**Kick-off: corded robotic pool cleaner**

Our customer is a consumer brand that sells pool equipment through dealers. It wants a corded robot that scrubs and vacuums the floor, walls and waterline of private pools, and we will build it under contract. Plan for 20,000 a year. The ex-works cost aim is 220 euros, without the poolside supply.

**What it has to do**
- Clean a pool of 12 x 6 m, 1.5 m deep on average, within 3 hours, and climb its walls.
- Pump at least 15 m³/h with clean filters, and hold grit of 150 µm and larger.
- Run on 24 V DC and draw 135 W.
- Be sealed to IP68, for pools up to 4 m deep.

**Handling**
- Dry mass 11 kg at most.
- At most 470 x 460 mm in plan without its handle, and 520 mm high with the handle raised, to suit a pool locker.
- The handle carries 200 N, which is the robot lifted out full of water.
- Owners also haul it in by the cable: allow 100 N.
- The owner empties the filters from above, without tools.
- A dealer changes wearing parts with an ordinary screwdriver.

**Environment and safety**
- Chlorinated and salt pools (up to 5 g/l), and summers in full sun.
- The 5.6 mm small-finger probe must not reach moving blades.

**Given interfaces**
- The brand's poolside supply: 24 V DC, 6 A, with a keyed plug.
- Its two-core floating cable, 13 mm over the jacket and 7 mm over the core. The cable must not twist up over a season.

**Our means**
We have a toolroom, sheet-metal work, assembly lines, a test tank, and plastic and rubber presses. Regular suppliers cover castings, turned parts, extrusions, blow moulding, stampings, foam, springs, circuit boards and motors.

---

**What the pool asks for**

The floor is 72 m² and the walls add 36 x 1.5 = 54 m², so one pass covers 126 m². A swath of 292 mm at 15 m/min cleans 4.4 m² a minute, or 29 minutes a pass. Three hours give about six passes, which leaves room for a route that isn't steered exactly.

The load cases are 200 N at the handle, 100 N on the cable, 40 kPa of water pressure at 4 m, and a stalled drive. The supply stands by the middle of a long side. From there 18 m of cable reaches the far corners.

**One drive motor, or two**

Two gear motors, one a side, would steer the robot directly. A second one weighs about 1.1 kg with its shaft and takes a 10 kg robot past the 11 kg limit. It also needs another shaft seal and motor bridge, which the cost aim doesn't favour. I use one motor and let the handle turn the robot.

The handle carries a sealed float at each end. It can be set straight or 11 degrees to either side, and each float slides out by 25 mm, so their lift pulls the robot off its line on the wall. The price is a route that is nudged, not steered.

**Getting torque to two rollers**

A full-width brush roller at each end scrubs in both directions. The axes are 332 mm apart. Gears about 55 mm across would need five idlers a side, all in gritty water. A toothed TPU track does it with one loop, and the rollers carry the torque across to the other track. The tracks run more than 10 mm clear of the floor. Foam rings, 92 mm across, do the gripping.

- **Thrust:** 3 N m / 0.046 m = 65 N rated, at 52 rpm and 15 m/min.
- **Cross pin:** at the 5 N m peak, each end of the 4 x 30 mm pin presses the acetal pulley with 5 / (2 x 0.0105) = 238 N. Over 9 x 4 mm that is 6.6 MPa.
- **Track:** it is stretched 1.4%, about 50 N, with no tensioner. The peak pull is 5 / 0.0289 = 173 N, so the slack run goes loose. A hood 0.6 mm above the lugs keeps the 3 mm teeth engaged at the top pulley.

The rollers turn in flanged plastic bushes of 12 mm bore, which can be replaced. The motor's shaft has its own bearings and an outer bush in the side plate.

**Staying on the wall**

The pump sits upright in the middle and throws its jet out of the top. At 15 m³/h, 4.2 kg/s leaves at 1 to 1.5 m/s and presses the robot on with 4 to 6 N. Foam blocks trim its weight in water to about 0.5 kg, or 5 N. The rings therefore need a friction coefficient near 1, less whatever the suction at the floor inlets adds. Drive force is ample, at 65 N against 5 N, but grip is not. Extra foam is the first remedy.

**Pump and filters**

The impeller is 72 mm across with a pitch of 40 mm. At 2,800 rpm it would move 26 m³/h without slip, so 15 m³/h asks for 57% of that. A direct drive needs no gears. A guard moulded into the foot of the pump's shroud repeats the outlet's rings and vanes. It leaves about 2,700 mm² free, which the water passes at 1.5 m/s.

One filter box at one end would leave about 0.076 m² of window and a speed of 55 mm/s through the mesh. Two boxes, one at each side of the motor unit, halve that to about 27 mm/s. Each drops in from above under a latched lid, over its own floor inlet with a rubber flap. The mesh is 100 µm polyester, moulded into glass-filled PP frames. Feet under each box stand on the inlet's collar if it is put in the wrong way round, and the lid then won't shut.

**Keeping water out of the motors**

Both motors and the board share one box, so there is one long seal to get right. Box and lid are glass-filled PBT, which takes up little water, so the seal seats keep their size. A 2.6 mm EPDM cord in a groove 2 mm deep is squeezed 23% by 14 screws. Double-lip seals close the two shafts, and O-rings sit under the motors' screws. The floor steps up under the board, so that the box holds little air.

**Lifting 200 N**

The crossbar is a PVC tube, 32 mm across with a 2.4 mm wall. With the load in the middle and supports at the very ends of its 190 mm, it sees 9.5 N m, and 9,500 / 1,538 = 6.2 MPa. The ASA arms hold it 31 mm deep. I estimate half of yield in their webbed sockets, still to be tested.

**Processes at 20,000 a year**

Most stiff pieces are moulded, because one shot forms the bosses, ribs and seats. Standard draft is 0.7 degrees, and surfaces where mould halves shut on each other lean by about 3.

- **ASA** for the housings that stand in the sun: shell, lids, side plates and arms. **ABS** where it is covered.
- **Acetal** for wheels, pins and latches that slide wet.
- **Roller tubes and crossbar** are extruded and sawn. A moulded tube of 324 mm at half a degree would change by 2.8 mm in radius, and no brush would fit both ends.
- **Floats** are blown in HDPE, which leaves only a small plug to weld.
- **Box gasket, flaps and bend relief** are pressed in EPDM.

Motors, shaft seals, bushes, slip ring, connectors and screws are bought.

**Cable, from the pool's edge to the board**

A swivel with a two-way slip ring lets the cable turn. A flanged bush takes its pull, so the slip ring carries none. At the shell a rubber relief guides the bend, and a two-part stop clamped on the jacket takes the haul. The 7 mm core runs under two clamps to a sealed socket on the box lid. Inside, three different headers keep the leads from being swapped.

**Putting it together, and taking it apart**

The motor unit is closed and leak-tested first, then lowered into the chassis. Shell, lids and latches are built as one top and slid down the cable. Rollers, wheels, tracks, side frames and side plates follow, then the handle, and last the cable's swivel and supply plug. For a new track, a dealer removes one side plate and one side frame, with four cross-recess screws each. For a new brush or ring, both sides come off, and the roller drops out.

**Check against the brief**

- **Pool in 3 h:** about six passes by working; coverage to be tested.
- **Wall climbing:** to be tested, with little grip in hand. At the waterline the robot loses lift as it rises out; how high it holds has to be worked out.
- **15 m³/h:** to be tested with the intake guard in place; I estimate 17 with clean filters, before what the guard takes.
- **150 µm:** met at the mesh, which is 100 µm. What slips past it through the joints is to be tested.
- **24 V, 135 W:** met in normal cleaning: the pump at 3.2 A and the drive at 1.4 A draw 110 W, and the electronics under 1 W. With the drive at its 2.4 A limit the sum would be 135 W, with nothing in hand. Clogged filters may ask 0.22 N m of a 0.2 N m pump motor, and with a stalled drive that would pass 140 W. The controller therefore slows the pump whenever both motors together would pass 5.5 A. That is 132 W, or under 133 W with the electronics, and it costs some flow for that moment. Whether the 2 W left cover the error of the current readings must be worked out. While the drive runs freely, an overloaded pump isn't slowed. It needs its own 3.2 A limit, which isn't in the model yet.
- **Brand's supply:** 5.5 A suits its 6 A. The plug's key is open until we have the brand's drawing.
- **IP68, 4 m:** to be tested.
- **11 kg:** not shown yet. I plan with 10 kg; the pieces have to be added up and a robot weighed.
- **Size:** met, 424 x 415 mm of 470 x 460 over the rollers and corner fins, and 460 mm of 520 high with the handle raised.
- **200 N lift:** crossbar met at 6.2 MPa, where rigid PVC yields at about 45; arms, pivots and shell to be tested.
- **100 N on the cable:** to be tested.
- **Emptying without tools:** met. The handle has to be folded off the lid first.
- **Service with a screwdriver:** met for tracks, brushes, rings and motors. It is missed for bushes and shaft seals, which are pressed in; their spares must come fitted in the frame, plate, box or lid. The swivel is welded and potted to the cable, so its spare must come complete with the cable. The six motor screws have a cross recess, and a 9.4 mm flange over the O-rings' 7.7 mm seats; a plain 8 mm pan head would bear on a rim of only 0.15 mm. The drive's cross pin has a sliding fit and is kept in by the pulley's slot, because a pressed one would have to be driven out with a punch. Its wear is to be tested.
- **Finger probe:** met as drawn, by gaps of at most 5.45 mm at the outlet and at the pump's intake. That leaves 0.15 mm for moulding tolerance and the ribs' give, so the gaps need a toleranced upper limit and a trial with the probe. There is no lid switch, and with a lid open a finger could reach the impeller through the 32 mm of room under its shroud. The fixed guard in the shroud's foot stops it there.
- **Cable twist:** free swivel; a season's running to be tested.
- **Sun:** to be tested. The housings are ASA, but the PVC crossbar, HDPE floats and acetal latches lie in the sun too.
- **Salt water:** to be tested. The screws are 316, but the four latch and catch springs are 304 and may pit; they must change to 316.
- **Chlorine:** open. It attacks acetal and PA6, so wheels, latches and bushes need a soak test before their grades are fixed.
- **220 euros:** not costed; a priced parts list is needed. The single drive motor, the shared motor box and the sawn profiles serve it.

One more weak spot is the drive's bridge chip, which I estimate at 128 °C of the 150 it allows. Its temperature must still be measured under load in the closed box.

design.py (build123d, millimetres) builds the pieces and their assembly, and ends with product, the parts list, where each made piece names the folder of its shop programs. Part 1 of 3:

FILE: design.py
"""Corded, tracked pool cleaner with a float handle.

Sizes are in the robot's own frame: the leading roller at -x, the near side at -y. STANCE turns it into the product's frame."""
import math
from functools import cache

from build123d import *


# Thread-forming screws (diameter, length) and their pilot holes
BIG, SHORT, MID, SMALL = (4.2, 16), (4.2, 13), (3.5, 13), (2.9, 9.5)
PILOT = {BIG: 3.3, SHORT: 3.3, MID: 2.8, SMALL: 2.3}
DRAFT, SEAT_T = 0.7, 2.5  # degrees; the floor under a screw's head
SHUT_OFF, GATE_SINK = 3, 0.6  # degrees of lean where the mould's halves shut on each other; depth of a gate's seat
CORNER_R, TUB_CORNER_R, ROOT_R = 1.2, 1.8, 0.8  # inside corners of 2.5 mm walls, of 3.5 mm walls, and at the roots of ribs and bosses

# Rollers; lengths along a roller are measured from the middle plane
ROLLER_X, AXLE_Z = 166, 46
TUBE_D, TUBE_WALL, TUBE_HALF, KEYS = 48, 3.5, 162, 4
RING_D, RING_W, RING_BORE = 92, 28, 48
BRUSH_D = RING_D  # the fins reach the floor, and bend on it as the foam gives
BRUSH_HALF, SLEEVE_D, SLEEVE_BORE, FINS, FINGERS = 118, 55, TUBE_D + 0.2, 16, 24
COLLAR_D, COLLAR_W = 74, 8
RING_HUB, SPLINES, SPLINE_D, SPLINE_T = 52, 8, 64, 3  # the collar's hub, which stretches and drives the ring
DRUM_D, DRUM_IN, JOURNAL_D, JOURNAL_OUT = 66, 154, 11.85, 200

# Tracks and their wheels
TRACK_IN, TRACK_W, BAND, LUG_H, TOOTH_H = 165, 24, 3, 5, 3
TRACK_OUT = TRACK_IN + TRACK_W
HUB_IN, HUB_OUT, PULLEY_HUB, SPOKES, SPOKE_TOP = TRACK_IN + 0.4, TRACK_OUT + 0.6, 18.4, 6, TRACK_OUT - 3
WHEEL_R, WHEEL_TEETH, TRACK_TEETH = 27.4, 18, 92  # at the middle of the fitted band, wheels and track have a pitch of 10.08
PULLEY_Z, TRACK_TIGHT = 132, 1.2  # the track is so much tighter than its wheels, which stretches it 1.4%: 50 N in TPU of 95 Shore A
BUSH, BUSH_SEAT, BUSH_FIT = (12, 14, 9, 20), TRACK_OUT + 2, 13.92  # flanged plain bush: bore, outside, length, flange
BUSH_WAIST = (BUSH_SEAT + JOURNAL_OUT) / 2  # a seat that is drafted from both ends grips its bush here
GUIDE_X, GUIDE_Z, GUIDE_D, STUB_D = 64, 121, 46, 11

# Side frames and side plates
FRAME_IN, FRAME_OUT, FRAME_HALF, FRAME_R, FRAME_WEB, FRAME_CORNER_R = 147, 193, 117, 18, 3, 1
FRAME_SCREWS, FRAME_SEAT, FRAME_SLOT = (-104, -28, 28, 104), 164, 1.6  # the second seat is round and locates the frame, the others are so much longer
BLOCK_X, BLOCK_W, BLOCK_H, FLOOR_BLOCKS = 66, 46, 30, [(x, y) for y in (-123, -84, -42, 0) for x in (-25, 25)]
PLATE_OUT, PLATE_RIM, PLATE_IN, PLATE_WALL = 206, 191.5, 164.8, 3
PLATE_CROWN = [(17, 206), (13, 204.8), (9, 202.9), (5.3, 200.4), (2.4, 197.6), (0.7, 194.6), (0, 191.5)]
PLATE_APEX, SKIRT_APEX, SKIRT_Z = 180, 190, 101
NOSE_SCREW_X, NOSE_SCREW_Z, NOSE_SEAT = 125, 50, 196
PLATE_SLOTS, PLATE_SLOT_Z = (-160, -100, -34, 34, 100, 160), 32
PLATE_RIBS, HOOD_GAP, HOOD_SPAN = (-45, 0, 45), 0.6, 55
FIN_ANGLE, FIN_ROOT, FIN_TIP, FIN_IN, FIN_OUT = 46, 28.5, 47, 190.5, 209

# Chassis and guards
TUB_X, TUB_Y, TUB_FLOOR, TUB_RIM, TUB_WALL = 118, 148, 16, 150, 3.5
POST_Y, MOUNT_X, LEDGE_Z = 149.5, 42, 146.5
SHELL_SCREWS, SHELL_SCREW_Z, SHELL_SEAT, SHELL_BOSS = (-28, 28), 97, 164.08, 160.95
WEB_X, LEDGE_Y, SILL_Y = 108, 159.2, 160.4  # webs that close the gap between tub and shell
INLET_X, INLET_Y, INLET_L, INLET_W = 79.5, 62, 125, 20
DRAIN_X, DRAIN_Y, DRAIN_D, DRAIN_HOLES, DRAIN_RING = 80, -72, 62, 6, 17
FLOOR_RIBS, FLOOR_RIB_H, GUIDE_TOP, SHAFT_WAY = (-105, -63, -21, 21, 63, 105), 16, 75, 19.4
GUARD_Z, GUARD_IN, GUARD_X, GUARD_Y, GUARD_T = 101, 117.3, 183, 164, 3
GUARD_SCREW_X, GUARD_SCREWS, GUARD_RIBS, GUARD_GATE_Y = 124, (-110, 0, 110), (-137, -82, -28, 28, 82, 137), 55

# Shell and lids: the skin's outlines from the side (x, z) and from the front (y, z)
SIDE_LINE = [(0, 266), (30, 265.6), (60, 264.5), (85, 262), (107, 258), (124, 249), (136, 231), (150, 196), (166, 152), (178, 105), (181, 88)]
FRONT_LINE = [(0, 266), (35, 265.3), (70, 263.3), (100, 260.5), (120, 257), (134, 249), (145, 231), (155, 206), (160.5, 180), (163, 140), (164, 100), (164.5, 60)]
SHELL_WALL, SHELL_FOOT, SHELL_STEP = 3, 88, 145
BAND_TOP, BAND_FOOT, DECK_Z, BROW_Z, SEAM = 54, 58, 168, 192, 0.6
CREASE_X, CREASE_R, RELIEF_STEP, LIP_Z, LIP_Y = 135, 410, 0.8, 111, 158
WELL_IN, WELL_OUT, WELL_Y, COVE_L = 56.6, 111, 142.5, 140
HINGE_X, HINGE_Z, TONGUE_Y, TONGUE_R, LID_SWING = 149, 176, 90, 13.5, 100
HINGE_PIN, HINGE_Y, HINGE_W, HINGE_T, HINGE_SCREW_X, HEEL_X = 5, 95.7, 11, 6.6, 141, 128
EAR_IN, EAR_OUT, EAR_R, STOP_ARM = 84.4, 89.1, 6.5, 28.5
HINGE_SEAT = HINGE_Z + HINGE_T / 2
LATCH_X, LATCH_Z, LATCH_L, LATCH_W, LATCH_POST_Y, LATCH_TRAVEL, LATCH_CORNER_R = 83, 251, 22, 56, 14, 4.5, 0.7
BOLT_Z, SPRING_X, LATCH_SPRING = LATCH_Z - 3.3, 71, (4.5, 0.5, 16, 22)  # outside, wire, fitted, free
GRILLE_D, GRILLE_Z, OUTLET_D, VANES, GRILLE_RINGS = 98, 262, 80, 12, (16.5, 23.65, 30.8)  # the gaps stop a child's finger of 5.6
GRILLE_SCREWS = [(38, 22), (-38, -22)]
CABLE_X, CABLE_Y, CABLE_D, CORE_D, RELIEF_Z, RELIEF_LEAN, RELIEF_HEADING = 8, -68, 13, 7, 261, 25, -15
STOP_SEAT, STOP_L, STOP_HALF, STOP_SCREW, STOP_EAR = -18, 14, 23, 13, 3  # the cable stop, along the cable from the bend relief

# Handle pods and catches
PIVOT_Z, HANDLE_YAW, HANDLE_DROP, RAIL_R, RAIL_T = 208, 11, 0.5, 178.2, 4.2
POD_X, POD_IN, POD_OUT, POD_FLOOR, POD_RIM = 49, 142, 171.5, 189, 232
HAUNCH_T, HAUNCH_DROP = 2.6, 4.5  # behind a pod cap's seat: inward from the pod, and down from its rim
CAP_SCREW_X, CAP_SCREW_Y, CAP_T = 43, 148, 4
CATCH_IN, CATCH_OUT, CATCH_TOP, CATCH_HALF, CATCH_TRAVEL = 164.4, 167.4, 243, 18, 4.5
LEG_SPAN, LEG_W, LEG_FOOT = 44, 4, 187  # the catch's guide legs, which show under the pod
CATCH_SPRING_Y, CATCH_SPRING = 155, (7, 0.8, 48.5, 60)  # outside, wire, fitted, free
PIN_W, PIN_H, PIN_IN, PIN_KEEPER, PIN_COLLAR = 16, 12, 160.5, 164.2, 178.5

# Handle: x across the arm, y along it from the pivot, z along the crossbar from its middle
ARM_HALF, ARM_IN, ARM_SPLIT, ARM_KNEE, ARM_OUT, ARM_WALL = 18, 182, 194, 201, 208, 2.5
ARM_SCREW_Y, ARM_STEP, COVER_SEAT = 160, (52, 72), 192
ARM_RIBS, COVER_TABS, FLOAT_RIBS = (35, 70, 105, 135), (88, 120), (16, 48)
CRADLE_IN, CRADLE_FOOT = 68, 170
CRADLE = [(21.6, CRADLE_FOOT, 20), (75.5, 225, 18), (57, 243.6, 4.5), (49.65, 236.2, 4.5)]
FLOAT = [(17, 181, 12), (60, 225, 7), (46, 239, 20), (0, 260, 80)]
FLOAT_IN, FLOAT_WIDEST, FLOAT_TRAVEL, NECK_D = 76, 225, 25, 14
FLOAT_WALL = 3
FLOAT_NICK_X, FLOAT_NICK_Z, FLOAT_PIP_Y = 12, 166, 217
BAR_Y, BAR_D, BAR_PORT = 193, 32, 9.5
BAR_HALF, SOCKET_FLOOR, SOCKET_D = 95, 96, 37.8  # the bar stands 31 deep in each arm, on two pads, clear of the socket's round corner
SOCKET_WEB = [(17, -20.4), (23.5, -17), (19.8, -17.6, CORNER_R), (14.5, -12.4, CORNER_R), (16, -8.8)]  # from the bar's axis
WEB_POCKET = [(5.3, -19.4, 0.6), (17, -19, ROOT_R), (12.4, -14.2, ROOT_R), (9.2, -16.4), (5.3, -18, 0.6)]
PAD_Z, PAD_L, PAD_W, PAD_T = 144.5, 20, 18, 12

# Filters: x from the carrier's middle plane
CARRIER_X, CARRIER_HALF, CARRIER_Y, CARRIER_FOOT, CARRIER_TOP, GRIP_TOP = 83.5, 24.5, 135, 30, 208, 232
CARRIER_WALL, CARRIER_DRAFT, CARRIER_FLOOR, WINDOW_LIP, MULLION, KEY_FEET = 2.4, 0.5, 32.5, 8, 8, (-100, -20)
BARB_Z, BARB_HALF, BARB_H = 184, 6, 2  # the carrier is widest at its barbs
LID_T, LID_SKIRT, LID_WEDGES, STIRRUP_HALF, STIRRUP_SWING = 2.2, 7, (-120, -55, 55, 120), 12.5, 5.5
PANEL_W, PANEL_H, PANEL_T, PANEL_RIM, PANEL_RIBS, MESH_T, MESH_INSET = 260.6, 175.2, 5, 4, (-62, 0, 62), 0.3, 2.5
FLAP_W, FLAP_STUDS, FLAP_STUD_X = 31, (-50, 0, 50), 12.5

# Motor unit
BOX_X, BOX_Y, BOX_FLOOR, BOX_TOP, BOX_WALL = 40, 131, 68, 180, 3.5
BAY_Y, BAY_FLOOR = 43, 128  # the floor steps up under the board, so that the box holds little air
FLANGE_X, FLANGE_Y, FLANGE_Z, COVER_TOP = 52, 143, 176, 183.5
BOX_SCREWS = [(x, y) for x in (-48, 48) for y in (-104, -52, 0, 52, 104)] + [(x, y) for x in (-33, 33) for y in (-138.5, 138.5)]
LID_RIBS, LID_RIB_X, DESICCANT_Y = (-112, -88, -62, 62, 114), -39, -80
CORD_D, GROOVE_DEPTH, GROOVE_W = 2.6, 2, 3.4
RING_CORD, RING_SEAT, RING_DEPTH = 1.5, 7.7, 1.15  # O-rings 4 x 1.5 under the motors' screws
GEAR_FACE, GEAR_D, GEAR_L, GEAR_HOLES, GEAR_SEAT, DRIVE_SHAFT = 125, 60, 87, 22, 133, 12
PUMP_D, PUMP_L, PUMP_HOLES, PUMP_SHAFT = 66, 92, 24, 8
PULLEY_BORE, DRIVE_PIN, DRIVE_PIN_L, DRIVE_PIN_Y = DRIVE_SHAFT + 0.1, 4, 30, 168.5
SEAL_D, SEAL_W, SEAL_SEAT, SEAL_GRIP, DRIVE_SEAL_Y, PUMP_SEAL_Z = 22, 7, 21.92, 0.3, 133, 185
IMPELLER_D, IMPELLER_Z, IMPELLER_PITCH, BLADES, BLADE_SPAN, HUB_D = 72, 232, 40, 3, 100, 15
BLADE_T, BLADE_EDGE = 2.4, 1.1  # thickness along the axis, in a blade's middle and at its two edges
SHROUD_FOOT, INTAKE_TOP, SHROUD_TOP, SHROUD_BORE, LEG_X, LEG_Y, LEG_SEAT = 216, 220, 246, 74, 28, 43, 196
GLAND_Y, GLAND_D, GLAND_PITCH, GLAND_TOP, NUT_L, NUT_THREAD = 88, 24, 1.5, 206, 13, 8
SOCKET_HEX, SOCKET_FLANGE, SOCKET_TAIL, SOCKET_RING, SOCKET_GROOVE, SOCKET_NUT = 27, 4, 16, (18, 2), 1.5, (19, 2.8)
CLAMP_X, CLAMP_Y, CLAMP_SPAN, CLAMP_SEAT = 40.5, 78, 17, 196
BOARD_Y, BOARD_Z, BOARD_W, BOARD_L, BOARD_T = 84, 141, 62, 78, 1.6
BOARD_HOLES = [(x, y) for x in (-26, 26) for y in (-34, 34)]
# Shrouded JST headers: pitch, pin and hole; the shroud's reach past the end pins, to the front and to the back; heights of floor, shroud and mated plug
JST_XH = {"pitch": 2.5, "pin": 0.64, "hole": 1, "end": 2.45, "front": 3.4, "back": 2.35, "floor": 2, "high": 7, "mated": 9.8}
JST_VH = {"pitch": 3.96, "pin": 1.14, "hole": 1.7, "end": 2.92, "front": 5.2, "back": 4.5, "floor": 3.2, "high": 11, "mated": 16.5}
HEADER_ROW, HEADER_WALL, HEADER_PEG = 32, 0.9, (-1.5, 3.4, 1.45)  # a VH header's polarising peg: its place from pin 1, and its hole
HEADERS = {"Drive": (-15, 2, JST_XH), "Supply": (2, 3, JST_VH), "Pump": (15, 2, JST_VH)}  # x, ways, series: no two leads can change places

# Swivel, along its own z
SWIVEL_D, SWIVEL_L, SWIVEL_RIM, SWIVEL_NUBS, SPINDLE_END = 36, 92, 78, 6, 109
TAIL_D, TAIL_L, CUFF_D, CUFF_L = 10, 40, 15, 24  # the cable's black tail at the swivel, and the cuff over the jacket's end
SLIP_D, SLIP_Z, SPINDLE_Z = 22, 8, 72.5
SWIVEL_BUSH, SWIVEL_BUSH_Z, SWIVEL_SEAL_Z = (16, 18, 12, 24), 76, 87.6


# ---------------------------------------------------------------- shapes that the features are made of

SIDE = Plane.XZ  # x along the robot, y up, z out of the near side
HALF_TURNS = (Location(), Location((0, 0, 0), (0, 0, 180)))
LEAN = Location((3, 0, 4), (0, RELIEF_LEAN, 0))  # the cable's axis on the foot of the bend relief
RELIEF = Location((CABLE_X, CABLE_Y, RELIEF_Z), (0, 0, RELIEF_HEADING)) * LEAN


def slope(degrees):
    return math.tan(math.radians(degrees))


def polar(radius, degrees):
    return radius * math.cos(math.radians(degrees)), radius * math.sin(math.radians(degrees))


def outline(corners, inset=0.0):
    """A closed wire through corners (x, y) or (x, y, radius), anticlockwise, moved in by inset."""
    spots, bends, edges = [Vector(c[0], c[1]) for c in corners], [], []
    for k, corner in enumerate(corners):
        come, go = (spots[k] - spots[k - 1]).normalized(), (spots[(k + 1) % len(spots)] - spots[k]).normalized()
        turn = math.atan2(come.cross(go).Z, come.dot(go))
        inward, hand, widen = Vector(-(come + go).Y, (come + go).X).normalized(), math.copysign(1, turn), 1 / math.cos(turn / 2)
        radius = max(corner[2] - hand * inset, 0.3) if len(corner) > 2 and corner[2] else 0
        tip, reach = spots[k] + inward * inset * widen, radius * math.tan(abs(turn) / 2)
        bends.append((tip - come * reach, tip + inward * hand * radius * (widen - 1), tip + go * reach))
    for bend, following in zip(bends, bends[1:] + bends[:1]):
        if (bend[2] - bend[0]).length > 1e-6:
            edges.append(Edge.make_three_point_arc(*bend))
        if (following[0] - bend[2]).length > 1e-6:
            edges.append(Edge.make_line(bend[2], following[0]))
    return Wire(edges)


def rect(x0, x1, y0, y1, radius=0):
    (x0, x1), (y0, y1) = sorted((x0, x1)), sorted((y0, y1))
    return [(x0, y0, radius), (x1, y0, radius), (x1, y1, radius), (x0, y1, radius)]


def hexagon(across_flats, radius=0):
    return [(*polar(across_flats / math.sqrt(3), 60 * k), radius) for k in range(6)]


def mirrored(half):
    """The corners of a symmetric outline from those of its right half, listed upward."""
    return [*half, *((-c[0], *c[1:]) for c in reversed(half) if c[0])]


def prism(corners, z0, z1, draft=DRAFT, inset=0.0, on=Plane.XY):
    """An outline extruded from z0 to z1, growing smaller by the draft."""
    if z1 < z0:
        corners = [(c[0], -c[1], *c[2:]) for c in reversed(corners)]
    face, way = Face(outline(corners, inset)), Vector(0, 0, abs(z1 - z0))
    solid = Solid.extrude_taper(face, way, draft) if draft else Solid.extrude(face, way)
    return on.location * Location((0, 0, z0), (180 * (z1 < z0), 0, 0)) * solid


def stack(levels, smooth=False, on=Plane.XY):
    """A loft through levels (corners, inset, z)."""
    return on.location * Solid.make_loft([Pos(0, 0, z) * outline(corners, inset) for corners, inset, z in levels], ruled=not smooth)


def turned(profile, x=0, y=0, on=Plane.XY):
    """A profile (radius, z) or (radius, z, corner radius), turned about the z through x, y."""
    return on.location * Pos(x, y) * Solid.revolve(Plane.XZ.location * Face(outline(profile)), 360, Axis.Z)


def post(x, y, z0, z1, d, draft=DRAFT, on=Plane.XY, lead=0):
    """A round boss or hole, d across at z0, growing smaller toward z1; lead chamfers the mouth of a hole."""
    mouth = [(d / 2 + lead, z0), (d / 2, z0 + math.copysign(lead, z1 - z0))] if lead else [(d / 2, z0)]
    return turned([(0, z0), *mouth, (d / 2 - abs(z1 - z0) * slope(draft), z1), (0, z1)], x, y, on)


def oblong(x, y, z0, z1, d, longer, draft=DRAFT, lead=0):
    """A boss or hole like post, drawn out along x."""
    plan = rect(x - (d + longer) / 2, x + (d + longer) / 2, y - d / 2, y + d / 2, d / 2)
    body = prism(plan, z0, z1, draft)
    return body + prism(plan, z0, z0 + math.copysign(2 * lead, z1 - z0), 45, -lead) if lead else body


def pilot(x, y, z0, z1, size, on=Plane.XY):
    """The pilot hole of a thread-forming screw, from its mouth at z0."""
    return post(x, y, z0, z1, PILOT[size], 0.55, on, lead=0.5)


def brick(x0, x1, y0, y1, z0, z1):
    return prism(rect(x0, x1, y0, y1), z0, z1, 0)


def inside_corners(part, where=lambda middle: True):
    """The edges at which two faces of a part meet in a sharp inside corner, chosen by where their middle lies."""
    sides = {}
    for face in part.faces():
        for edge in face.edges():
            sides.setdefault(edge, []).append(face)
    pairs = [(edge, *(face.normal_at(edge @ 0.5) for face in faces)) for edge, faces in sides.items() if len(faces) == 2 and where(edge @ 0.5)]
    return ShapeList(edge for edge, first, second in pairs if first.cross(second).dot(edge % 0.5) < -0.7)


def level(edges, z):
    """Those of the edges whose middle lies at the height z."""
    return edges.filter_by_position(Axis.Z, z - 0.01, z + 0.01)


def in_wheel(middle):
    """Between the hub and the rim of a wheel, under the top of its spokes."""
    return math.hypot(middle.X, middle.Y) < WHEEL_R - TOOTH_H - 1 and TUBE_HALF < middle.Z < SPOKE_TOP - 1


def both(*shapes):
    """The shapes, and the same half a turn about z."""
    return [turn * shape for turn in HALF_TURNS for shape in shapes]


def around(count, shape, start=0):
    return [Rot(0, 0, start + 360 * k / count) * shape for k in range(count)]


def cut(*tools):
    add(list(tools), mode=Mode.SUBTRACT)


def keep(tool):
    add(tool, mode=Mode.INTERSECT)


# ---------------------------------------------------------------- shell, lids and what sits in them

def spread(half, count):
    """Points at even steps along the symmetric curve through half, with its direction at each."""
    curve = Edge.make_spline([(-a, b) for a, b in reversed(half[1:])] + half)
    return [(curve.position_at(k / count), curve.tangent_at(k / count)) for k in range(count + 1)]


@cache
def skin(inset=0.0):
    """The dome: the front outline, lowered along the side outline; inset gives the faces inside the wall."""
    (_, top), (_, base), sections = FRONT_LINE[0], FRONT_LINE[-1], []
    rows, across = spread(SIDE_LINE, 36), spread(FRONT_LINE, 34)
    for k, (row, run) in enumerate(rows):
        height, points = (row.Y - base) / (top - base), []
        for spot, way in across:
            normal = Vector(run.X, 0, run.Y * (spot.Y - base) / (top - base)).cross(Vector(0, way.X, way.Y * height)).normalized()
            point = Vector(row.X, spot.X, base + (spot.Y - base) * height) - normal * inset
            points.append(Vector(row.X - inset * math.copysign(1, row.X), point.Y, point.Z) if k in (0, len(rows) - 1) else point)
        sections.append(Wire([Edge.make_spline(points, parameters=list(range(len(points)))), Edge.make_line(points[-1], points[0])]))
    return Solid.make_loft(sections) & brick(-200, 200, -200, 200, SHELL_FOOT - 8 - inset, 300)


def lid_zone(inset=0.0):
    """All that lies beyond the seam of the lid at +x."""
    seam = [(BAND_TOP, 280), (BAND_FOOT, DECK_Z), (103, DECK_Z, 12), (135, BROW_Z, 12), (200, BROW_Z), (200, 280)]
    return prism(seam, -220, 220, 0, inset, SIDE)


def tongue_zone(inset=0.0):
    """The lid's tongue, which reaches down round the hinge axis."""
    side = [(HINGE_X - TONGUE_R, HINGE_Z - TONGUE_R, TONGUE_R), (HINGE_X + TONGUE_R, HINGE_Z - TONGUE_R, TONGUE_R), (HINGE_X + TONGUE_R + 1, 210), (HINGE_X - TONGUE_R - 1, 210)]
    front = mirrored([(TONGUE_Y - 0.3, HINGE_Z - 16), (TONGUE_Y + 0.3, 212)])
    return prism(side, -120, 120, 0, inset, SIDE) & prism(front, 100, 180, 0, inset, Plane.YZ)


def pod_pocket():
    pocket = prism(rect(-POD_X + 3, POD_X - 3, -POD_OUT + 3, -POD_IN - 3, 2), POD_RIM, POD_FLOOR + 3, 0.5)
    return pocket.fillet(ROOT_R, level(pocket.edges(), POD_FLOOR + 3))


def pod_haunch():
    """It carries the shell's wall round the corner of the cap's seat."""
    back, face = -POD_IN - 1, HAUNCH_T - POD_IN
    section = [(back, POD_RIM - HAUNCH_DROP), (face, POD_RIM - 1), (face + 0.2, POD_RIM + 9), (back, POD_RIM + 9)]
    return prism(section, -POD_X, POD_X, 0, 0, Plane.YZ) & prism(rect(-POD_X + 1, POD_X - 1, back - 2, face + 2), POD_RIM + 10, POD_RIM - HAUNCH_DROP - 1, 1)


def under_deck():
    """All that lies above the underside of the deck at +x."""
    return prism([(BAND_FOOT + SEAM, 280), (BAND_FOOT + SEAM, DECK_Z - 3), (104, DECK_Z - 3, 15), (136, BROW_Z - 3, 9), (200, BROW_Z - 3), (200, 280)], -180, 180, 0, 0, SIDE)


def deck_cove(side, steps=48):
    """A round fill in the corner under the deck at +x, along one side wall as far as the hinge."""
    room, sections = skin(SHELL_WALL) - under_deck(), []
    wall = room.faces().sort_by(SortBy.AREA)[-1]
    decks = [face for face in room.faces() if face.center().X > BAND_FOOT + 1 and DECK_Z - 4 < face.center().Z < BROW_Z and face.geom_type != GeomType.BSPLINE]
    corner = Wire([edge for edge in wall.edges() if any(edge in face.edges() for face in decks)])
    for k in range(steps + 1):
        run = 0.5 + COVE_L * k / steps
        spot = corner.position_at(run if (corner @ 0).Y * side > 0 else corner.length - run, PositionMode.LENGTH)
        out, up = wall.normal_at(spot), min(decks, key=lambda face: face.distance_to(spot)).normal_at(spot)
        down, inward = (out * out.dot(up) - up).normalized(), (up * up.dot(out) - out).normalized()
        foot, head = spot + down * 2 + out * 0.2, spot + inward * 2 + up * 0.2
        back = Wire.make_polygon([head, spot + (out + up) * 0.6, foot], close=False)
        sections.append(Wire([Edge.make_three_point_arc(foot, spot + (down + inward) * 0.45, head), *back.edges()]))
    return Solid.make_loft(sections)


def make_shell():
    notch = CATCH_OUT * slope(HANDLE_YAW)
    pod = [(-POD_X + 0.5, -POD_OUT, 4), (POD_X - 0.5, -POD_OUT, 4), (POD_X, -POD_IN, 4), (-POD_X, -POD_IN, 4)]
    with BuildPart() as room:
        add(skin(SHELL_WALL))
        cut(*both(under_deck(), prism(pod, POD_RIM + 2, POD_FLOOR, 0.5), pod_haunch()))
        cut(*both(deck_cove(1), deck_cove(-1)))
        cut(post(0, 0, 270, GRILLE_Z - 3, GRILLE_D + 5.6), post(CABLE_X, CABLE_Y, 270, RELIEF_Z - 3, 37))
        cut(*[post(x, y, GRILLE_Z, GRILLE_Z - 10, 6.6) for x, y in GRILLE_SCREWS])
        cut(*both(prism(rect(BAND_TOP - 1.2, BAND_TOP + 3, -14, 14), 270, BOLT_Z + 0.3)))  # keepers of the latch bolts
    with BuildPart() as shell:
        add(skin())
        cut(*both(lid_zone()))
        add(both(prism(pod, POD_RIM, POD_FLOOR, 0.5)))
        add(both(Pos(RELIEF_STEP, 0, 0) * skin() & prism(rect(160, 190, -LIP_Y, LIP_Y), GUARD_Z - 2, LIP_Z, 3)))  # lips over the guards
        cut(room.part)
        cut(prism([(-200, 0), (200, 0), (200, GUARD_Z), (SHELL_STEP + 1, GUARD_Z), (SHELL_STEP - 1, SHELL_FOOT), (1 - SHELL_STEP, SHELL_FOOT), (-SHELL_STEP - 1, GUARD_Z), (-200, GUARD_Z)], -180, 180, 0, 0, SIDE))
        cut(*both(prism(mirrored([(58, 140, 90), (150, 194), (150, 200)]), 140, 185, 0, 0, Plane.YZ) - skin(RELIEF_STEP)))  # scoops under the lids
        # filter wells, hinge recesses, and the boss and heel rib of each hinge block
        for y in (-HINGE_Y, HINGE_Y):
            add(both(post(HINGE_SCREW_X, y, BROW_Z - 1.5, HINGE_SEAT, 9.2), prism(rect(HEEL_X - 1.2, HEEL_X + 1.2, y - 5, y + 5), HINGE_SEAT + 5.5, HINGE_SEAT - 2.2)))
            cut(*both(pilot(HINGE_SCREW_X, y, HINGE_SEAT, BROW_Z - 2, BIG)))
        cut(*both(tongue_zone(), prism(rect(WELL_IN - 0.5, WELL_OUT, -WELL_Y, WELL_Y), 180, DECK_Z - 6)))
        cut(*both(*[post(x, SHELL_SCREW_Z, SHELL_SEAT + 1, SHELL_BOSS - 1, 4.6, 0, SIDE) for x in SHELL_SCREWS]))  # screw holes behind the side plates
        # outlet and cable entry
        cut(post(0, 0, 270, GRILLE_Z, GRILLE_D + 0.8), post(0, 0, GRILLE_Z, GRILLE_Z - 12, OUTLET_D + 0.3, lead=0.8), *[pilot(x, y, GRILLE_Z, GRILLE_Z - 11, SMALL) for x, y in GRILLE_SCREWS])
        cut(post(CABLE_X, CABLE_Y, 270, RELIEF_Z, 31), post(CABLE_X, CABLE_Y, RELIEF_Z + 1, RELIEF_Z - 4, 22, 0))
        collar = post(CABLE_X, CABLE_Y, RELIEF_Z - 2, RELIEF_Z - 26, 33.4) - post(CABLE_X, CABLE_Y, RELIEF_Z - 27, RELIEF_Z, 28.4)
        add(collar - RELIEF * brick(-40, 40, -40, 40, STOP_SEAT - 40, STOP_SEAT))  # seat of the cable stop
        # pods: pocket, seat of the cap, slot of the pivot pin, screw bosses and spring guide
        cut(*both(pod_pocket(), prism(rect(-POD_X - 0.5, POD_X + 0.5, -180, -POD_IN + 0.5, 4), 250, POD_RIM, 1)))
        slot = notch + PIN_W / 2 + 2
        cut(*both(prism(rect(-slot, slot, PIVOT_Z - PIN_H / 2 - 0.15, PIVOT_Z + PIN_H / 2 + 0.15, 1), POD_OUT - 5, POD_OUT + 1, 0, 0, SIDE)))
        low, high = PIVOT_Z - PIN_H / 2 - RAIL_T, PIVOT_Z + PIN_H / 2 + RAIL_T
        rail = post(0, 0, low, high, 2 * RAIL_R, 0) & prism(rect(-slot + 1, slot - 1, low, high), POD_OUT - 1, RAIL_R + 1, 1, 0, SIDE)
        add(both(*(rail - prism(rect(-slot, slot, PIVOT_Z - PIN_H / 2 - 0.27, PIVOT_Z + PIN_H / 2 + 0.27), RAIL_R + 1, POD_OUT - 2, 0.7, 0, SIDE)).solids()))  # curved rails, on which the pins' collars ride
        for x in (-CAP_SCREW_X, CAP_SCREW_X):
            add(both(prism(rect(x - math.copysign(4, x), x + math.copysign(5, x), -CAP_SCREW_Y - 4, -POD_IN - 1, 2), POD_FLOOR + 2, POD_RIM, 0.5)))
            cut(*both(pilot(x, -CAP_SCREW_Y, POD_RIM, POD_RIM - 13, SMALL), post(x, -CAP_SCREW_Y, POD_FLOOR - 1, POD_RIM - 15, 4.4, 0.5)))
            cut(*both(post(x, 3 - POD_IN, POD_FLOOR - 1, POD_RIM - HAUNCH_T, 9.6, 0.5)))  # cores out the wall behind the boss
        add(both(post(0, -CATCH_SPRING_Y, POD_FLOOR + 2, POD_FLOOR + 28, 4.4, 0.5)))
        cut(*both(*[prism(rect(x - LEG_W / 2, x + LEG_W / 2, -CATCH_OUT, -CATCH_IN), POD_FLOOR + 4, POD_FLOOR - 1, 1, -0.45) for x in (-LEG_SPAN / 2, LEG_SPAN / 2)]))
        # slots that pass over the wheel stubs
        for x, z, half in ((-GUIDE_X, GUIDE_Z, 8), (0, PULLEY_Z, 11), (GUIDE_X, GUIDE_Z, 8)):
            cut(*both(prism([(x - half - 1.5, 80), (x + half + 1.5, 80), (x + half, z + half + 2, half - 1), (x - half, z + half + 2, half - 1)], 170, 155, 1, 0, SIDE)))
        fillet(inside_corners(shell.part, lambda p: abs(p.X) < 5 and abs(p.Z - POD_FLOOR) < 0.1), CORNER_R)
    return shell.part


def latch_recess(inset=0.0):
    return prism(rect(LATCH_X - LATCH_L / 2 - 9, LATCH_X + LATCH_L / 2 + LATCH_TRAVEL + 1, -LATCH_W / 2 - 1.5, LATCH_W / 2 + 1.5, 6), 270, LATCH_Z + inset, 2, inset)


def latch_slots():
    return [prism(rect(LATCH_X - 3.6, LATCH_X + 3.6 + LATCH_TRAVEL, y - 3.6, y + 3.6, 3.6), LATCH_Z + 1, LATCH_Z - 4, 0) for y in (-LATCH_POST_Y, LATCH_POST_Y)]


def stop_arm_outline():
    """The arm hangs from the hinge; when the lid is open, its tip lies under the shell's ramp."""
    return [(HINGE_X + x, HINGE_Z + z, *r) for x, z, *r in ((-EAR_R, 0), (-EAR_R + 0.3, -8), (3.4, -STOP_ARM, 1.5), (7, -STOP_ARM, 1.5), (7.4, 0))]


def ear_outline():
    return [*stop_arm_outline()[1:-1], (HINGE_X + 7.3, HINGE_Z - 6), (HINGE_X + 12, HINGE_Z - 5), (HINGE_X + 12, 212), (HINGE_X - EAR_R - 0.5, 212)]


def make_filter_lid():
    with BuildPart() as room:
        add(skin(SHELL_WALL))
        cut(latch_recess(-3))
        for side in (1, -1):  # hinge ears, and ribs that hold the filter carrier down
            cut(prism(ear_outline(), side * (EAR_IN - 1), side * (EAR_OUT + 1), 0, 0, SIDE) & prism(rect(120, 175, -side * EAR_IN, -side * EAR_OUT), 213, HINGE_Z - STOP_ARM - 5, 0.5))
            cut(prism(rect(CARRIER_X - 1.1, CARRIER_X + 1.1, side * 24, side * 40), GRILLE_Z, GRIP_TOP + 0.5, 0.5))
        cut(prism(rect(SPRING_X + LATCH_SPRING[2], SPRING_X + LATCH_SPRING[2] + 2.2, -2.2, 2.2), LATCH_Z, BOLT_Z - 4.4, 0))  # spring seat
    with BuildPart() as lid:
        add(skin())
        keep((lid_zone(SEAM) + tongue_zone(SEAM)).fuse(*[prism(stop_arm_outline(), side * (EAR_IN - 1), side * (EAR_OUT + 0.1), 0, 0, SIDE) for side in (1, -1)]))
        cut(room.part)
        cut(brick(100, 200, -200, 200, 150, 270) - post(CREASE_X - CREASE_R, 0, 149, 271, 2 * CREASE_R + 3, 1) - skin(RELIEF_STEP))  # the front lies back under a curved crease
        cut(latch_recess())
        fillet(level(inside_corners(lid.part), LATCH_Z), LATCH_CORNER_R)
        fillet(inside_corners(lid.part, lambda p: abs(p.Y) < LATCH_W / 2 + 6 and p.Z > LATCH_Z + 4), ROOT_R)
        cut(*latch_slots())
        cut(*[post(HINGE_X, HINGE_Z, side * (EAR_IN - 1), side * TONGUE_Y, HINGE_PIN + 0.3, 0, SIDE) for side in (1, -1)])
    return lid.part


def make_hinge_block():
    # Its pin points both ways, so that one piece serves at either ear; a groove takes the shell's heel rib
    screw, heel, r, end = HINGE_SCREW_X - HINGE_X, HEEL_X - HINGE_X, HINGE_PIN / 2, HINGE_Y - EAR_IN - 0.6
    with BuildPart() as block:
        add(prism([(heel - 3.6, -HINGE_T / 2), (HINGE_T / 2, -HINGE_T / 2, HINGE_T / 2), (HINGE_T / 2, HINGE_T / 2, HINGE_T / 2), (heel - 3.6, HINGE_T / 2)], -HINGE_W / 2, HINGE_W / 2, 0, 0, SIDE))
        add(turned([(0, -end), (r - 0.5, -end), (r, 0.5 - end), (r, end - 0.5), (r - 0.5, end), (0, end)], on=SIDE))
        cut(post(screw, 0, HINGE_T, -HINGE_T, 4.6, 0), prism(rect(heel - 1.4, heel + 1.4, -HINGE_W, HINGE_W), HINGE_T / 2, HINGE_T / 2 - 2.2))
        cut(prism(rect(heel + 3.8, screw - 4.4, -2.8, 2.8), HINGE_T / 2, -1, 1), prism(rect(-3.2, 0.6, -2.8, 2.8), HINGE_T / 2, -0.6, 1))
    return block.part


def make_latch_button():
    plan = rect(-LATCH_L / 2, LATCH_L / 2, -LATCH_W / 2, LATCH_W / 2, 5)
    with BuildPart() as button:
        add(stack([(plan, 0, 0.2), (plan, 0.3, 11), (plan, 0.9, 12.4), (plan, 2.1, 13)]))
        cut(prism(plan, 0, 11, 1, 2.1))
        fillet(inside_corners(button.part), ROOT_R)
        cut(prism(rect(-LATCH_L, 2 - LATCH_L / 2 + 5, 7 - LATCH_W / 2, LATCH_W / 2 - 7, 4), 14, 12.2, 10))  # thumb rest
        for y in (-LATCH_POST_Y, LATCH_POST_Y):
            add(post(0, y, 11.5, BOLT_Z - LATCH_Z, 6.8, 0.5))
            cut(pilot(0, y, BOLT_Z - LATCH_Z, 10.5, SMALL))
    return button.part


def make_latch_bolt():
    # Origin: under the button's middle, on the face that runs on the lid
    nose, seat = BAND_TOP - 2.2 - LATCH_X, SPRING_X - LATCH_X
    end = seat + LATCH_SPRING[2] + 2.4
    with BuildPart() as bolt:
        add(prism([(nose, -10, 1), (-16, -10, 3), (-10, -20, 3), (10, -20, 3), (10, 20, 3), (-10, 20, 3), (-16, 10, 3), (nose, 10, 1)], 0, -3, 0))
        add(prism(rect(seat - 2, end + 2, -4.6, 4.6, 1), -1, -6.8, 1))
        cut(prism(rect(seat, end, -2.5, 2.5), 0.01, -4.8, 0.5))
        cut(prism([(nose - 1, -4), (nose + 4, -4), (nose - 1, 0.3)], -12, 12, 0, 0, SIDE))  # lead-in
        cut(*[post(0, y, 1, -4, 3.2, 0) for y in (-LATCH_POST_Y, LATCH_POST_Y)])
    return bolt.part


def make_outlet_grille():
    foot, bore = SHROUD_TOP + 0.5 - GRILLE_Z, SHROUD_BORE / 2 + 0.4
    with BuildPart() as grille:
        add(turned([(bore, foot), (OUTLET_D / 2 - 0.6, foot), (OUTLET_D / 2 - 0.2, 0, CORNER_R), (GRILLE_D / 2, 0), (GRILLE_D / 2 - 0.1, 2.5, 1.5), (bore - 0.3, 2.5)]))
        add(turned([(0, 1.5), (8, 1.5, ROOT_R), (8.1, -3), (10, -3), (10.2, 2.5), (8, 4, 3), (0, 4)]))
        add([turned([(r - 0.75, -3), (r + 0.75, -3), (r + 0.85, 2.5), (r - 0.85, 2.5)]) for r in GRILLE_RINGS])
        add(around(VANES, prism(rect(9, bore + 1, -1, 1), 2.5, -3, 1), 15))
        cut(*[post(x, y, 3, -1, 3.2, 0) for x, y in GRILLE_SCREWS])
        cut(prism(rect(GRILLE_D / 2 - GATE_SINK, GRILLE_D, -12, 12), 0, 3, -1))  # a flat keeps the gate's vestige off the shell
    return grille.part


def relief_bore():
    """The cable's jacket passes right through, so that the shell can be slid up the cable."""
    return post(0, 0, -20, 100, CABLE_D, 0)


def make_bend_relief():
    ribs = [p for k in range(5) for r, z in [(11.6 - 0.35 * k, 21 + 9 * k)] for p in ((8.6, z - 3.6), (r, z - 3.2, 0.8), (r, z + 2, 0.8), (8.6, z + 2.4))]
    with BuildPart() as relief:
        add(turned([(0, 6), (9, 6), *ribs, (0, ribs[-1][1])]))
        add(LEAN.inverse() * turned([(0, -8), (10.6, -8), (13.2, -4), (13.2, -2.8), (11.3, -2.8), (11.3, 0), (14.5, 0), (14.2, 6, 1.5), (13, 6), (12.5, 15, 2), (0, 15)]))
        cut(relief_bore())
    return relief.part


def make_cable_stop():
    # Two halves bite 1 mm into the jacket, and bear on the shell when the robot is hauled in
    r, middle = CABLE_D / 2, -STOP_L / 2
    ribs = [p for z in (-3.5, -7, -10.5) for p in ((r - 0.2, z + 1.1), (r - 1, z + 0.4), (r - 1, z - 0.4), (r - 0.2, z - 1.1))]
    with BuildPart() as stop:
        add(prism(rect(-STOP_HALF, STOP_HALF, -STOP_L, 0, 2), 0, STOP_EAR, 0, 0, SIDE))
        add(post(0, 0, -STOP_L, 0, CABLE_D + 5, 0) & prism(rect(-12, 12, -STOP_L, 0), 0, 12, 0.5, 0, SIDE))
        add(post(-STOP_SCREW, middle, 1, 11, 7.6, on=SIDE))
        cut(turned([(0, 1), (r + 0.6, 1), (r - 0.2, -1), *ribs, (r - 0.2, 1 - STOP_L), (r + 0.6, -1 - STOP_L), (0, -1 - STOP_L)]))
        cut(pilot(-STOP_SCREW, middle, 0, 12, MID, SIDE), post(STOP_SCREW, middle, -1, STOP_EAR + 1, 3.9, 0, SIDE))
    return stop.part


def make_pod_cap():
    plan = rect(-POD_X + 0.4, POD_X - 0.4, POD_IN + 0.2, POD_OUT, 4)
    with BuildPart() as cap:
        add(stack([(plan, 0, 0), (plan, 0.15, 2), (plan, 0.8, 3.4), (plan, 2, CAP_T)]))
        cut(prism(rect(-CATCH_HALF - 0.5, CATCH_HALF + 0.5, CATCH_SPRING_Y - 7.3, CATCH_OUT + 0.3, 1), CAP_T + 1, -1, 0.5))
        for x in (-CAP_SCREW_X, CAP_SCREW_X):
            cut(post(x, CAP_SCREW_Y, 5, -1, 3.2, 0), post(x, CAP_SCREW_Y, 5, 2, 6.2))
    return cap.part


def catch_hollow():
    hollow = prism(rect(-CATCH_HALF + 2.5, CATCH_HALF - 2.5, -CATCH_SPRING_Y - 8, -CATCH_SPRING_Y + 4.6, 1.5), POD_RIM - 8, CATCH_TOP - 2.5, 1, 0, SIDE.reverse())
    return hollow.fillet(ROOT_R, hollow.edges().group_by(Axis.Y)[-1])


def catch_bevel():
    return [(CATCH_TOP - 4, CATCH_OUT + 1), (CATCH_TOP + 1, CATCH_OUT - 5)]

def make_handle_catch():
    """A comb of three notches under the pivot pin, hanging from the button."""
    step, notch = (CATCH_IN + CATCH_OUT) / 2 * slope(HANDLE_YAW), PIN_W / 2 + 0.7
    low, half = PIVOT_Z - PIN_H / 2 - 0.2, step + notch + 3.4
    button = rect(-CATCH_HALF, CATCH_HALF, POD_RIM - 6, CATCH_TOP, 2)
    comb = [(notch, low), (notch, low + 3.2), (notch + 0.8, low + 4), (step - notch - 0.8, low + 4), (step - notch, low + 3.2), (step - notch, low), (step + notch, low), (step + notch, PIVOT_Z + PIN_H / 2 + CATCH_TRAVEL + 3)]
    with BuildPart() as catch:
        add(prism(rect(-half, half, POD_FLOOR + 3 + CATCH_TRAVEL, POD_RIM, 2), CATCH_IN, CATCH_OUT, 0))
        add([prism(rect(x - LEG_W / 2, x + LEG_W / 2, LEG_FOOT, POD_FLOOR + 10, 1), CATCH_IN, CATCH_OUT, 0) for x in (-LEG_SPAN / 2, LEG_SPAN / 2)])
        add(prism(button, CATCH_OUT, CATCH_SPRING_Y - 7, 0.5))
        cut(prism([*catch_bevel(), (CATCH_TOP + 1, CATCH_OUT + 1)], -20, 20, 0, 0, Plane.YZ))
        cut(prism(mirrored(comb), CATCH_IN - 1, CATCH_OUT + 1, 0), catch_hollow())
    return catch.part


def make_guard_strip():
    plan = mirrored([(SILL_Y, GUARD_IN), (SILL_Y, SHELL_STEP + 1.5), (GUARD_Y, SHELL_STEP + 1.5), (GUARD_Y, GUARD_X, 3)])
    across = Plane(origin=(0, 0, 0), x_dir=(0, -1, 0), z_dir=(0, 0, 1))
    with BuildPart() as guard:
        add(prism(plan, GUARD_Z, GUARD_Z - GUARD_T, 0, 0, across))
        add(prism(rect(GUARD_X - 2, GUARD_X, -GUARD_Y + 2, GUARD_Y - 2), GUARD_Z - 1, GUARD_Z - 10, 1))
        for side in (1, -1):
            cheek = prism(rect(SHELL_STEP + 1.5, GUARD_X - 0.5, side * (GUARD_Y - 2.8), side * (GUARD_Y - 0.05)), GUARD_Z - 1, GUARD_Z - 20, 1)
            add(cheek - prism([(140, 70), (190, 70), (190, 81), (140, 91)], -170, 170, 0, 0, SIDE))
        for y in GUARD_RIBS:  # ribs
            add(prism(rect(TUB_X + 1, 168, y - 1, y + 1), GUARD_Z - 1, GUARD_Z + 12, 1) - prism([(130, 114), (170, 101.5), (170, 120), (130, 120)], -170, 170, 0, 0, SIDE))
        cut(*[post(GUARD_SCREW_X, y, GUARD_Z + 1, GUARD_Z - 4, 4.6, 0) for y in GUARD_SCREWS])
    return guard.part


# ---------------------------------------------------------------- side plates: x along the robot, y up, z outward

def plate_outline(apex):
    return mirrored([(198, 24, 26), (198, 78, 27), (109, 83, 40), (92, 150, 34), (0, apex, 60)])


def plate_body(wall=0.0):
    crown = []
    for k, (inset, z) in enumerate(PLATE_CROWN):
        (i0, z0), (i1, z1) = PLATE_CROWN[max(k - 1, 0)], PLATE_CROWN[min(k + 1, len(PLATE_CROWN) - 1)]
        lean = math.atan2(z0 - z1, i0 - i1)
        crown.append((plate_outline(PLATE_APEX), inset + wall * math.sin(lean), z - wall * math.cos(lean)))
    crown[0], crown[-1] = (*crown[0][:2], PLATE_OUT - wall), (crown[-1][0], wall, PLATE_RIM)
    return stack(crown, smooth=True) + stack([crown[-1], (plate_outline(SKIRT_APEX), wall - 1.2, PLATE_IN - bool(wall))])


def plate_screws():
    """x, height, and the face that each screw's cup bears on."""
    return [(s * x, z, seat) for s in (-1, 1) for x, z, seat in ((NOSE_SCREW_X, NOSE_SCREW_Z, NOSE_SEAT), (GUIDE_X, GUIDE_Z, TRACK_OUT + 1))]


def fin_place(side):
    return Location((side * ROLLER_X, AXLE_Z, 0), (0, 0, -FIN_ANGLE if side > 0 else FIN_ANGLE - 180))


def plate_reliefs():
    """The skirt is open where the track runs, and the rim is notched for the corner fins."""
    notches = [fin_place(side) * prism(rect(15, 35, -6.6, 6.6), PLATE_RIM - 1, FRAME_OUT + 3, SHUT_OFF) for side in (-1, 1)]
    return [prism(rect(-240, 240, -10, SKIRT_Z), PLATE_IN - 2, PLATE_RIM + 0.3, SHUT_OFF), *notches]


def make_side_plate():
    with BuildPart() as plate:
        add(plate_body())
        cut(plate_body(PLATE_WALL))
        cut(*plate_reliefs())
        for x, z, seat in plate_screws():
            add(post(x, z, PLATE_OUT - 2, seat, 13.8))
            cut(post(x, z, PLATE_OUT, seat + SEAT_T, 9.2, lead=0.6), post(x, z, seat + 3, seat - 1, 4.6, 0))
        # The boss holds the pulley on and seats the drive shaft's outer bush; the hood keeps the track from jumping the teeth
        add(post(0, PULLEY_Z, PLATE_OUT - 2, BUSH_SEAT, 19) - post(0, PULLEY_Z, BUSH_SEAT, PLATE_OUT - PLATE_WALL, BUSH_FIT, 0, lead=0.5))
        hood, span = WHEEL_R + BAND + LUG_H + HOOD_GAP, [(0, 0), *(polar(80, 90 + angle) for angle in (-HOOD_SPAN, 0, HOOD_SPAN))]
        arch = turned([(hood + 0.3, TRACK_IN + 4), (hood + 1.9, TRACK_IN + 4), (hood + 2.2, PLATE_OUT), (hood, PLATE_OUT)]) & prism(span, PLATE_OUT, TRACK_IN, 0.5)
        add(Pos(0, PULLEY_Z) * arch & plate_body(PLATE_WALL / 2))
        add([prism(rect(x - 0.8, x + 0.8, 72, 108), PLATE_OUT - 2, PLATE_OUT - 8, 1) for x in PLATE_RIBS])  # ribs
        roots = level(inside_corners(plate.part), PLATE_OUT - PLATE_WALL)
        fillet([edge for edge in roots if edge.geom_type == GeomType.CIRCLE and edge.is_closed and abs(2 * edge.radius - BUSH_FIT) > 0.01], CORNER_R)
        cut(*[prism(rect(x - 4.5, x + 4.5, PLATE_SLOT_Z - 1.3, PLATE_SLOT_Z + 1.3), PLATE_OUT, PLATE_RIM + 3, 0.5) for x in PLATE_SLOTS])
    return plate.part


def make_corner_fin():
    """Origin on the roller's axis; x points to the tip."""
    with BuildPart() as fin:
        add([post(0, 0, FRAME_OUT, FRAME_OUT + 3, 25, 0), prism(rect(0, 30, -6, 6), FRAME_OUT, FRAME_OUT + 3, 0)])
        add(prism([(FIN_ROOT, FIN_IN, 1), (FIN_ROOT + 5.5, FIN_IN, 1), (FIN_TIP, FIN_OUT, 1.5), (FIN_ROOT, FIN_OUT, 1)], -2, 2, 0, 0, SIDE))
        add(prism(mirrored([(7, FIN_IN, 1), (15, FIN_OUT, 1.5)]), FIN_ROOT, FIN_ROOT + 3.5, 0, 0, Plane.YZ))
        cut(post(0, 0, FRAME_OUT - 1, FRAME_OUT + 4, 17.4, 0))
    return fin.part


# ---------------------------------------------------------------- handle

def arm_outline():
    return [(-ARM_HALF, -ARM_HALF, ARM_HALF), (ARM_HALF, -ARM_HALF, ARM_HALF), (ARM_HALF, CRADLE_FOOT + 6), (-ARM_HALF, CRADLE_FOOT + 6)]


def arm_body(wall=0.0):
    """The inner half of the arm, which sweeps into the cradle."""
    sweep_in = [(-30, 150), (CRADLE_FOOT + 2, 150), (CRADLE_FOOT + 1, ARM_IN, 24), (-30, ARM_IN)]
    return prism(arm_outline(), ARM_SPLIT + bool(wall), 156 + wall, 1, wall) - prism(sweep_in, -30, 30, 0, -wall, Plane.YZ)


def make_handle_arm():
    cradle, swell, end = mirrored(CRADLE), (ARM_SPLIT - CRADLE_IN) * slope(0.6), CRADLE_IN + ARM_WALL
    with BuildPart() as arm:
        add(stack([(cradle, 0, ARM_SPLIT), (cradle, swell, CRADLE_IN + 1.2), (cradle, swell + 1.2, CRADLE_IN)]))
        add(arm_body())
        add(post(0, BAR_Y, CRADLE_IN + 1, CRADLE_IN - 4, BAR_D + 5, 2))
        fillet(level(inside_corners(arm.part), CRADLE_IN), ROOT_R)
        lining = [(x, y, max(r, ARM_WALL + swell + CORNER_R + 0.4)) for x, y, r in cradle]
        trough = stack([(lining, ARM_WALL, ARM_SPLIT + 0.01), (lining, ARM_WALL + swell, end)])
        cut(trough.fillet(CORNER_R, level(trough.edges(), end)))
        channel = arm_body(ARM_WALL)
        cut(channel.fillet(CORNER_R, level(channel.edges(), ARM_IN + ARM_WALL).filter_by_position(Axis.Y, -ARM_HALF, ARM_RIBS[-1])))
        cut(stack([(mirrored(FLOAT), -1.8, ARM_SPLIT + 1), (mirrored(FLOAT), -0.5, CRADLE_IN + ARM_WALL)]))
        cut(prism(mirrored([(36, 227, 20), (51, 241), (51, 260)]), CRADLE_IN + 6, CRADLE_IN - 1, 0, 0) & prism(mirrored(FLOAT), CRADLE_IN + ARM_WALL + 0.5, CRADLE_IN - 1, 0, -0.4))  # saddle
        # ribs that carry the float
        flank = math.degrees(math.atan2(FLOAT[1][1] - FLOAT[0][1], FLOAT[1][0] - FLOAT[0][0]))
        for side in (-1, 1):
            for run in FLOAT_RIBS:
                x, y, _ = Vector(FLOAT[0][:2]) + Vector(polar(run, flank))
                add(Location((side * x, y, 0), (0, 0, side * flank - 90)) * prism([(0.3, -1.1), (6.6, -1.1, CORNER_R), (8.6, -4.6), (8.6, 4.6), (6.6, 1.1, CORNER_R), (0.3, 1.1)], CRADLE_IN + 2, FLOAT_IN + FLOAT_TRAVEL + 12, 0.5))
        # socket of the crossbar with its webs and flood holes, bearing, cover boss and the arm's ribs
        floor, r = SOCKET_FLOOR + ARM_WALL, SOCKET_D / 2
        add(turned([(0, end - 1), (r + 1.3, end - 1), (r + 1.3, end), (r, end, CORNER_R), (r - (floor - end) * slope(0.5), floor), (0, floor)], 0, BAR_Y))
        pockets = [prism(corners, floor + 0.1, end, 0.5) for corners in (WEB_POCKET, [(-x, *rest) for x, *rest in reversed(WEB_POCKET)])]
        add(Pos(0, BAR_Y) * (prism(mirrored(SOCKET_WEB), CRADLE_IN + 1, floor, 0.5) - pockets))
        rib = mirrored([(3.6, end - 0.8), (1.2, end + 0.4, ROOT_R), (1.1, FLOAT_IN - 1)])
        add(Pos(0, BAR_Y + 17.2) * (prism(rib, -49, 49, 0, 0, Plane.YZ) & prism(rect(-48, 48, -5, 5), end - 1, FLOAT_IN, 1)))
        socket = post(0, BAR_Y, CRADLE_IN - 4, SOCKET_FLOOR, BAR_D + 0.7, 0.5, lead=0.5)
        cut(socket.fillet(ROOT_R, level(socket.edges(), SOCKET_FLOOR)))
        add([post(x, BAR_Y, SOCKET_FLOOR + 1, BAR_HALF, 9, 3) for x in (-BAR_PORT, BAR_PORT)])
        cut(*[post(0, BAR_Y + y, SOCKET_FLOOR - 1, floor + 1, 4, 0) for y in (-10, 10)], *[post(x, BAR_Y, BAR_HALF - 1, floor + 1, 4.6, 0) for x in (-BAR_PORT, BAR_PORT)])
        add(post(0, 0, ARM_IN + 1, COVER_SEAT - SEAT_T, 17.5))
        cut(post(0, 0, ARM_IN, COVER_SEAT, 12.4, 0.5, lead=0.5))
        add(post(0, ARM_SCREW_Y, ARM_SPLIT, ARM_IN - 2.5, 8.6, -DRAFT) - prism([(-30, 150), (CRADLE_FOOT + 2, 150), (CRADLE_FOOT + 1, ARM_IN, 24), (-30, ARM_IN)], -30, 30, 0, -1, Plane.YZ))
        add([prism(rect(-ARM_HALF + 1, ARM_HALF - 1, y - 0.8, y + 0.8), ARM_IN + 1, ARM_SPLIT - 1) for y in ARM_RIBS])
        add(prism(rect(-0.9, 0.9, 8, ARM_SCREW_Y - 3), ARM_IN + 1, ARM_SPLIT - 1))
        fillet(inside_corners(arm.part, lambda p: abs(p.X) < ARM_HALF - 2 and p.Y < ARM_RIBS[-1] and p.Z > ARM_IN + 2), ROOT_R)
        cut(pilot(0, ARM_SCREW_Y, ARM_SPLIT, ARM_IN, SHORT))
    return arm.part


def cover_outline():
    (x, y, _), (wide, high, _) = CRADLE[:2]
    neck = y - (x - ARM_HALF) * (high - y) / (wide - x)
    return mirrored([(ARM_HALF, -ARM_HALF, ARM_HALF), (ARM_HALF, neck, 10), *CRADLE[1:], (60.85, FLOAT_WIDEST, 7.6), (17.25, 180.4, 12.6)])


def cover_body(wall=0.0):
    """The frame round the float and the upper arm stand out further than the arm's foot."""
    edge, plan = (2.6, 0.8, 0.15) if not wall else (wall + 0.6, wall + 0.25, wall + 0.15), cover_outline()
    foot = prism([(-30, ARM_KNEE), (ARM_STEP[0], ARM_KNEE, 10), (ARM_STEP[1] + 6, ARM_OUT + 2), (ARM_STEP[1] + 6, 220), (-30, 220)], -30, 30, 0, -wall, Plane.YZ)
    top = ARM_OUT - wall
    return stack([(plan, wall, ARM_SPLIT - bool(wall)), (plan, edge[2], top - 2.6), (plan, edge[1], top - 0.8), (plan, edge[0], top)]) - foot


def make_arm_cover():
    with BuildPart() as cover:
        add(cover_body())
        cut(cover_body(2.2))
        for y, face, seat in ((0, ARM_KNEE, COVER_SEAT), (ARM_SCREW_Y, ARM_OUT, ARM_SPLIT + SEAT_T)):
            add(post(0, y, face - 1, seat - SEAT_T, 14.6))
            cut(post(0, y, face, seat, 10.2, lead=1), post(0, y, seat + 1, seat - 3, 4.6 if y else 7.5, 0))
        for side in (-1, 1):  # locating tabs
            add([prism(rect(side * 13.6, side * reach, y - 6, y + 6), ARM_OUT - 1, end, 0.5) for reach, end in ((16.6, ARM_SPLIT), (15.4, ARM_SPLIT - 2.5)) for y in COVER_TABS])
        for z in (ARM_OUT, ARM_KNEE):
            fillet(level(inside_corners(cover.part), z - 2.2), ROOT_R)
    return cover.part


def float_body(wall=0.0):
    section, inner, outer = mirrored(FLOAT), FLOAT_IN + wall, ARM_OUT - wall
    r = 4 - wall
    body = stack([(section, wall + r, inner), (section, wall + 0.3 * r, inner + 0.3 * r), (section, wall, inner + r), (section, wall, outer - r), (section, wall + 0.3 * r, outer - 0.3 * r), (section, wall + r, outer)])
    dimples = [Pos(0, 272, z) * Solid.make_sphere(28 + wall) for z in (FLOAT_IN + 7, ARM_OUT - 7)]
    ridge = prism(rect(ARM_SPLIT - FLOAT_TRAVEL - 14, ARM_SPLIT - FLOAT_TRAVEL, -9, 9, 3), FLOAT[0][1] + 3, FLOAT[0][1] - 4 + wall, 3 + 5 * wall, 0.65 * wall, Plane.ZX)  # stop
    # A pocket clears the crossbar's socket, and its ramp rides onto the friction pad
    across = mirrored([(50, CRADLE_FOOT), (50, BAR_Y + 7), (19.5, BAR_Y + 7, 4), (12, BAR_Y + 21, 10)])
    ramp = [(CRADLE_FOOT, CRADLE_IN), (BAR_Y + 30, CRADLE_IN), (BAR_Y + 30, SOCKET_FLOOR + 6), (BAR_Y - 7, SOCKET_FLOOR + 8, 4), (CRADLE_FOOT, SOCKET_FLOOR + 20)]
    pocket = prism(across, CRADLE_IN, ARM_SPLIT, 0, -wall) & prism(ramp, -60, 60, 0, -wall, Plane.YZ)
    pocket = pocket.fillet(3 + wall, [edge for edge in pocket.edges() if edge.bounding_box().min.Z > SOCKET_FLOOR and edge.bounding_box().min.Y > BAR_Y + 6])
    return body.cut(*dimples, pocket) + ridge + post(0, FLOAT_WIDEST, inner + 0.1, FLOAT_IN - 4 - bool(wall), NECK_D - 2 * wall, 0, lead=0.6 * wall)


def float_outside():
    """The body with the two nicks on its crown and the pip on its end."""
    nicks = [prism(rect(FLOAT_NICK_Z - 1, FLOAT_NICK_Z + 1, x - 4, x + 4), 260, 240, 1, 0, Plane.ZX) - float_body(0.4) for x in (-FLOAT_NICK_X, FLOAT_NICK_X)]
    return float_body().cut(*nicks) + post(0, FLOAT_PIP_Y, ARM_OUT - 0.2, ARM_OUT + 0.4, 4.4, 60)


def make_float():
    with BuildPart() as hollow:
        add(float_outside())
        cut(float_body(FLOAT_WALL))
    return hollow.part


def make_float_plug():
    bore = NECK_D / 2 - FLOAT_WALL - 0.4
    with BuildPart() as plug:
        add(turned([(0, -1.5), (NECK_D / 2, -1.5), (NECK_D / 2, 0), (bore, 0), (bore, 2.5), (bore - 0.5, 3), (bore - 1.6, 3), (bore - 1.6, 0), (0, 0)]))
    return plug.part


def make_friction_pad():
    with BuildPart() as pad:
        with BuildSketch():
            RectangleRounded(PAD_W, PAD_L, 2)
        extrude(amount=PAD_T)
    return pad.part


def crossbar_section():
    with BuildSketch() as section:
        Circle(BAR_D / 2)
        Circle(BAR_D / 2 - 2.4, mode=Mode.SUBTRACT)
        with Locations((-BAR_PORT, 0), (BAR_PORT, 0)):  # screw ports
            Circle(4)
        with Locations((-BAR_PORT - 3, 0), (BAR_PORT + 3, 0)):
            Rectangle(4, 5)
        with Locations((-BAR_PORT, 0), (BAR_PORT, 0)):
            Circle(PILOT[BIG] / 2, mode=Mode.SUBTRACT)
    return section.sketch
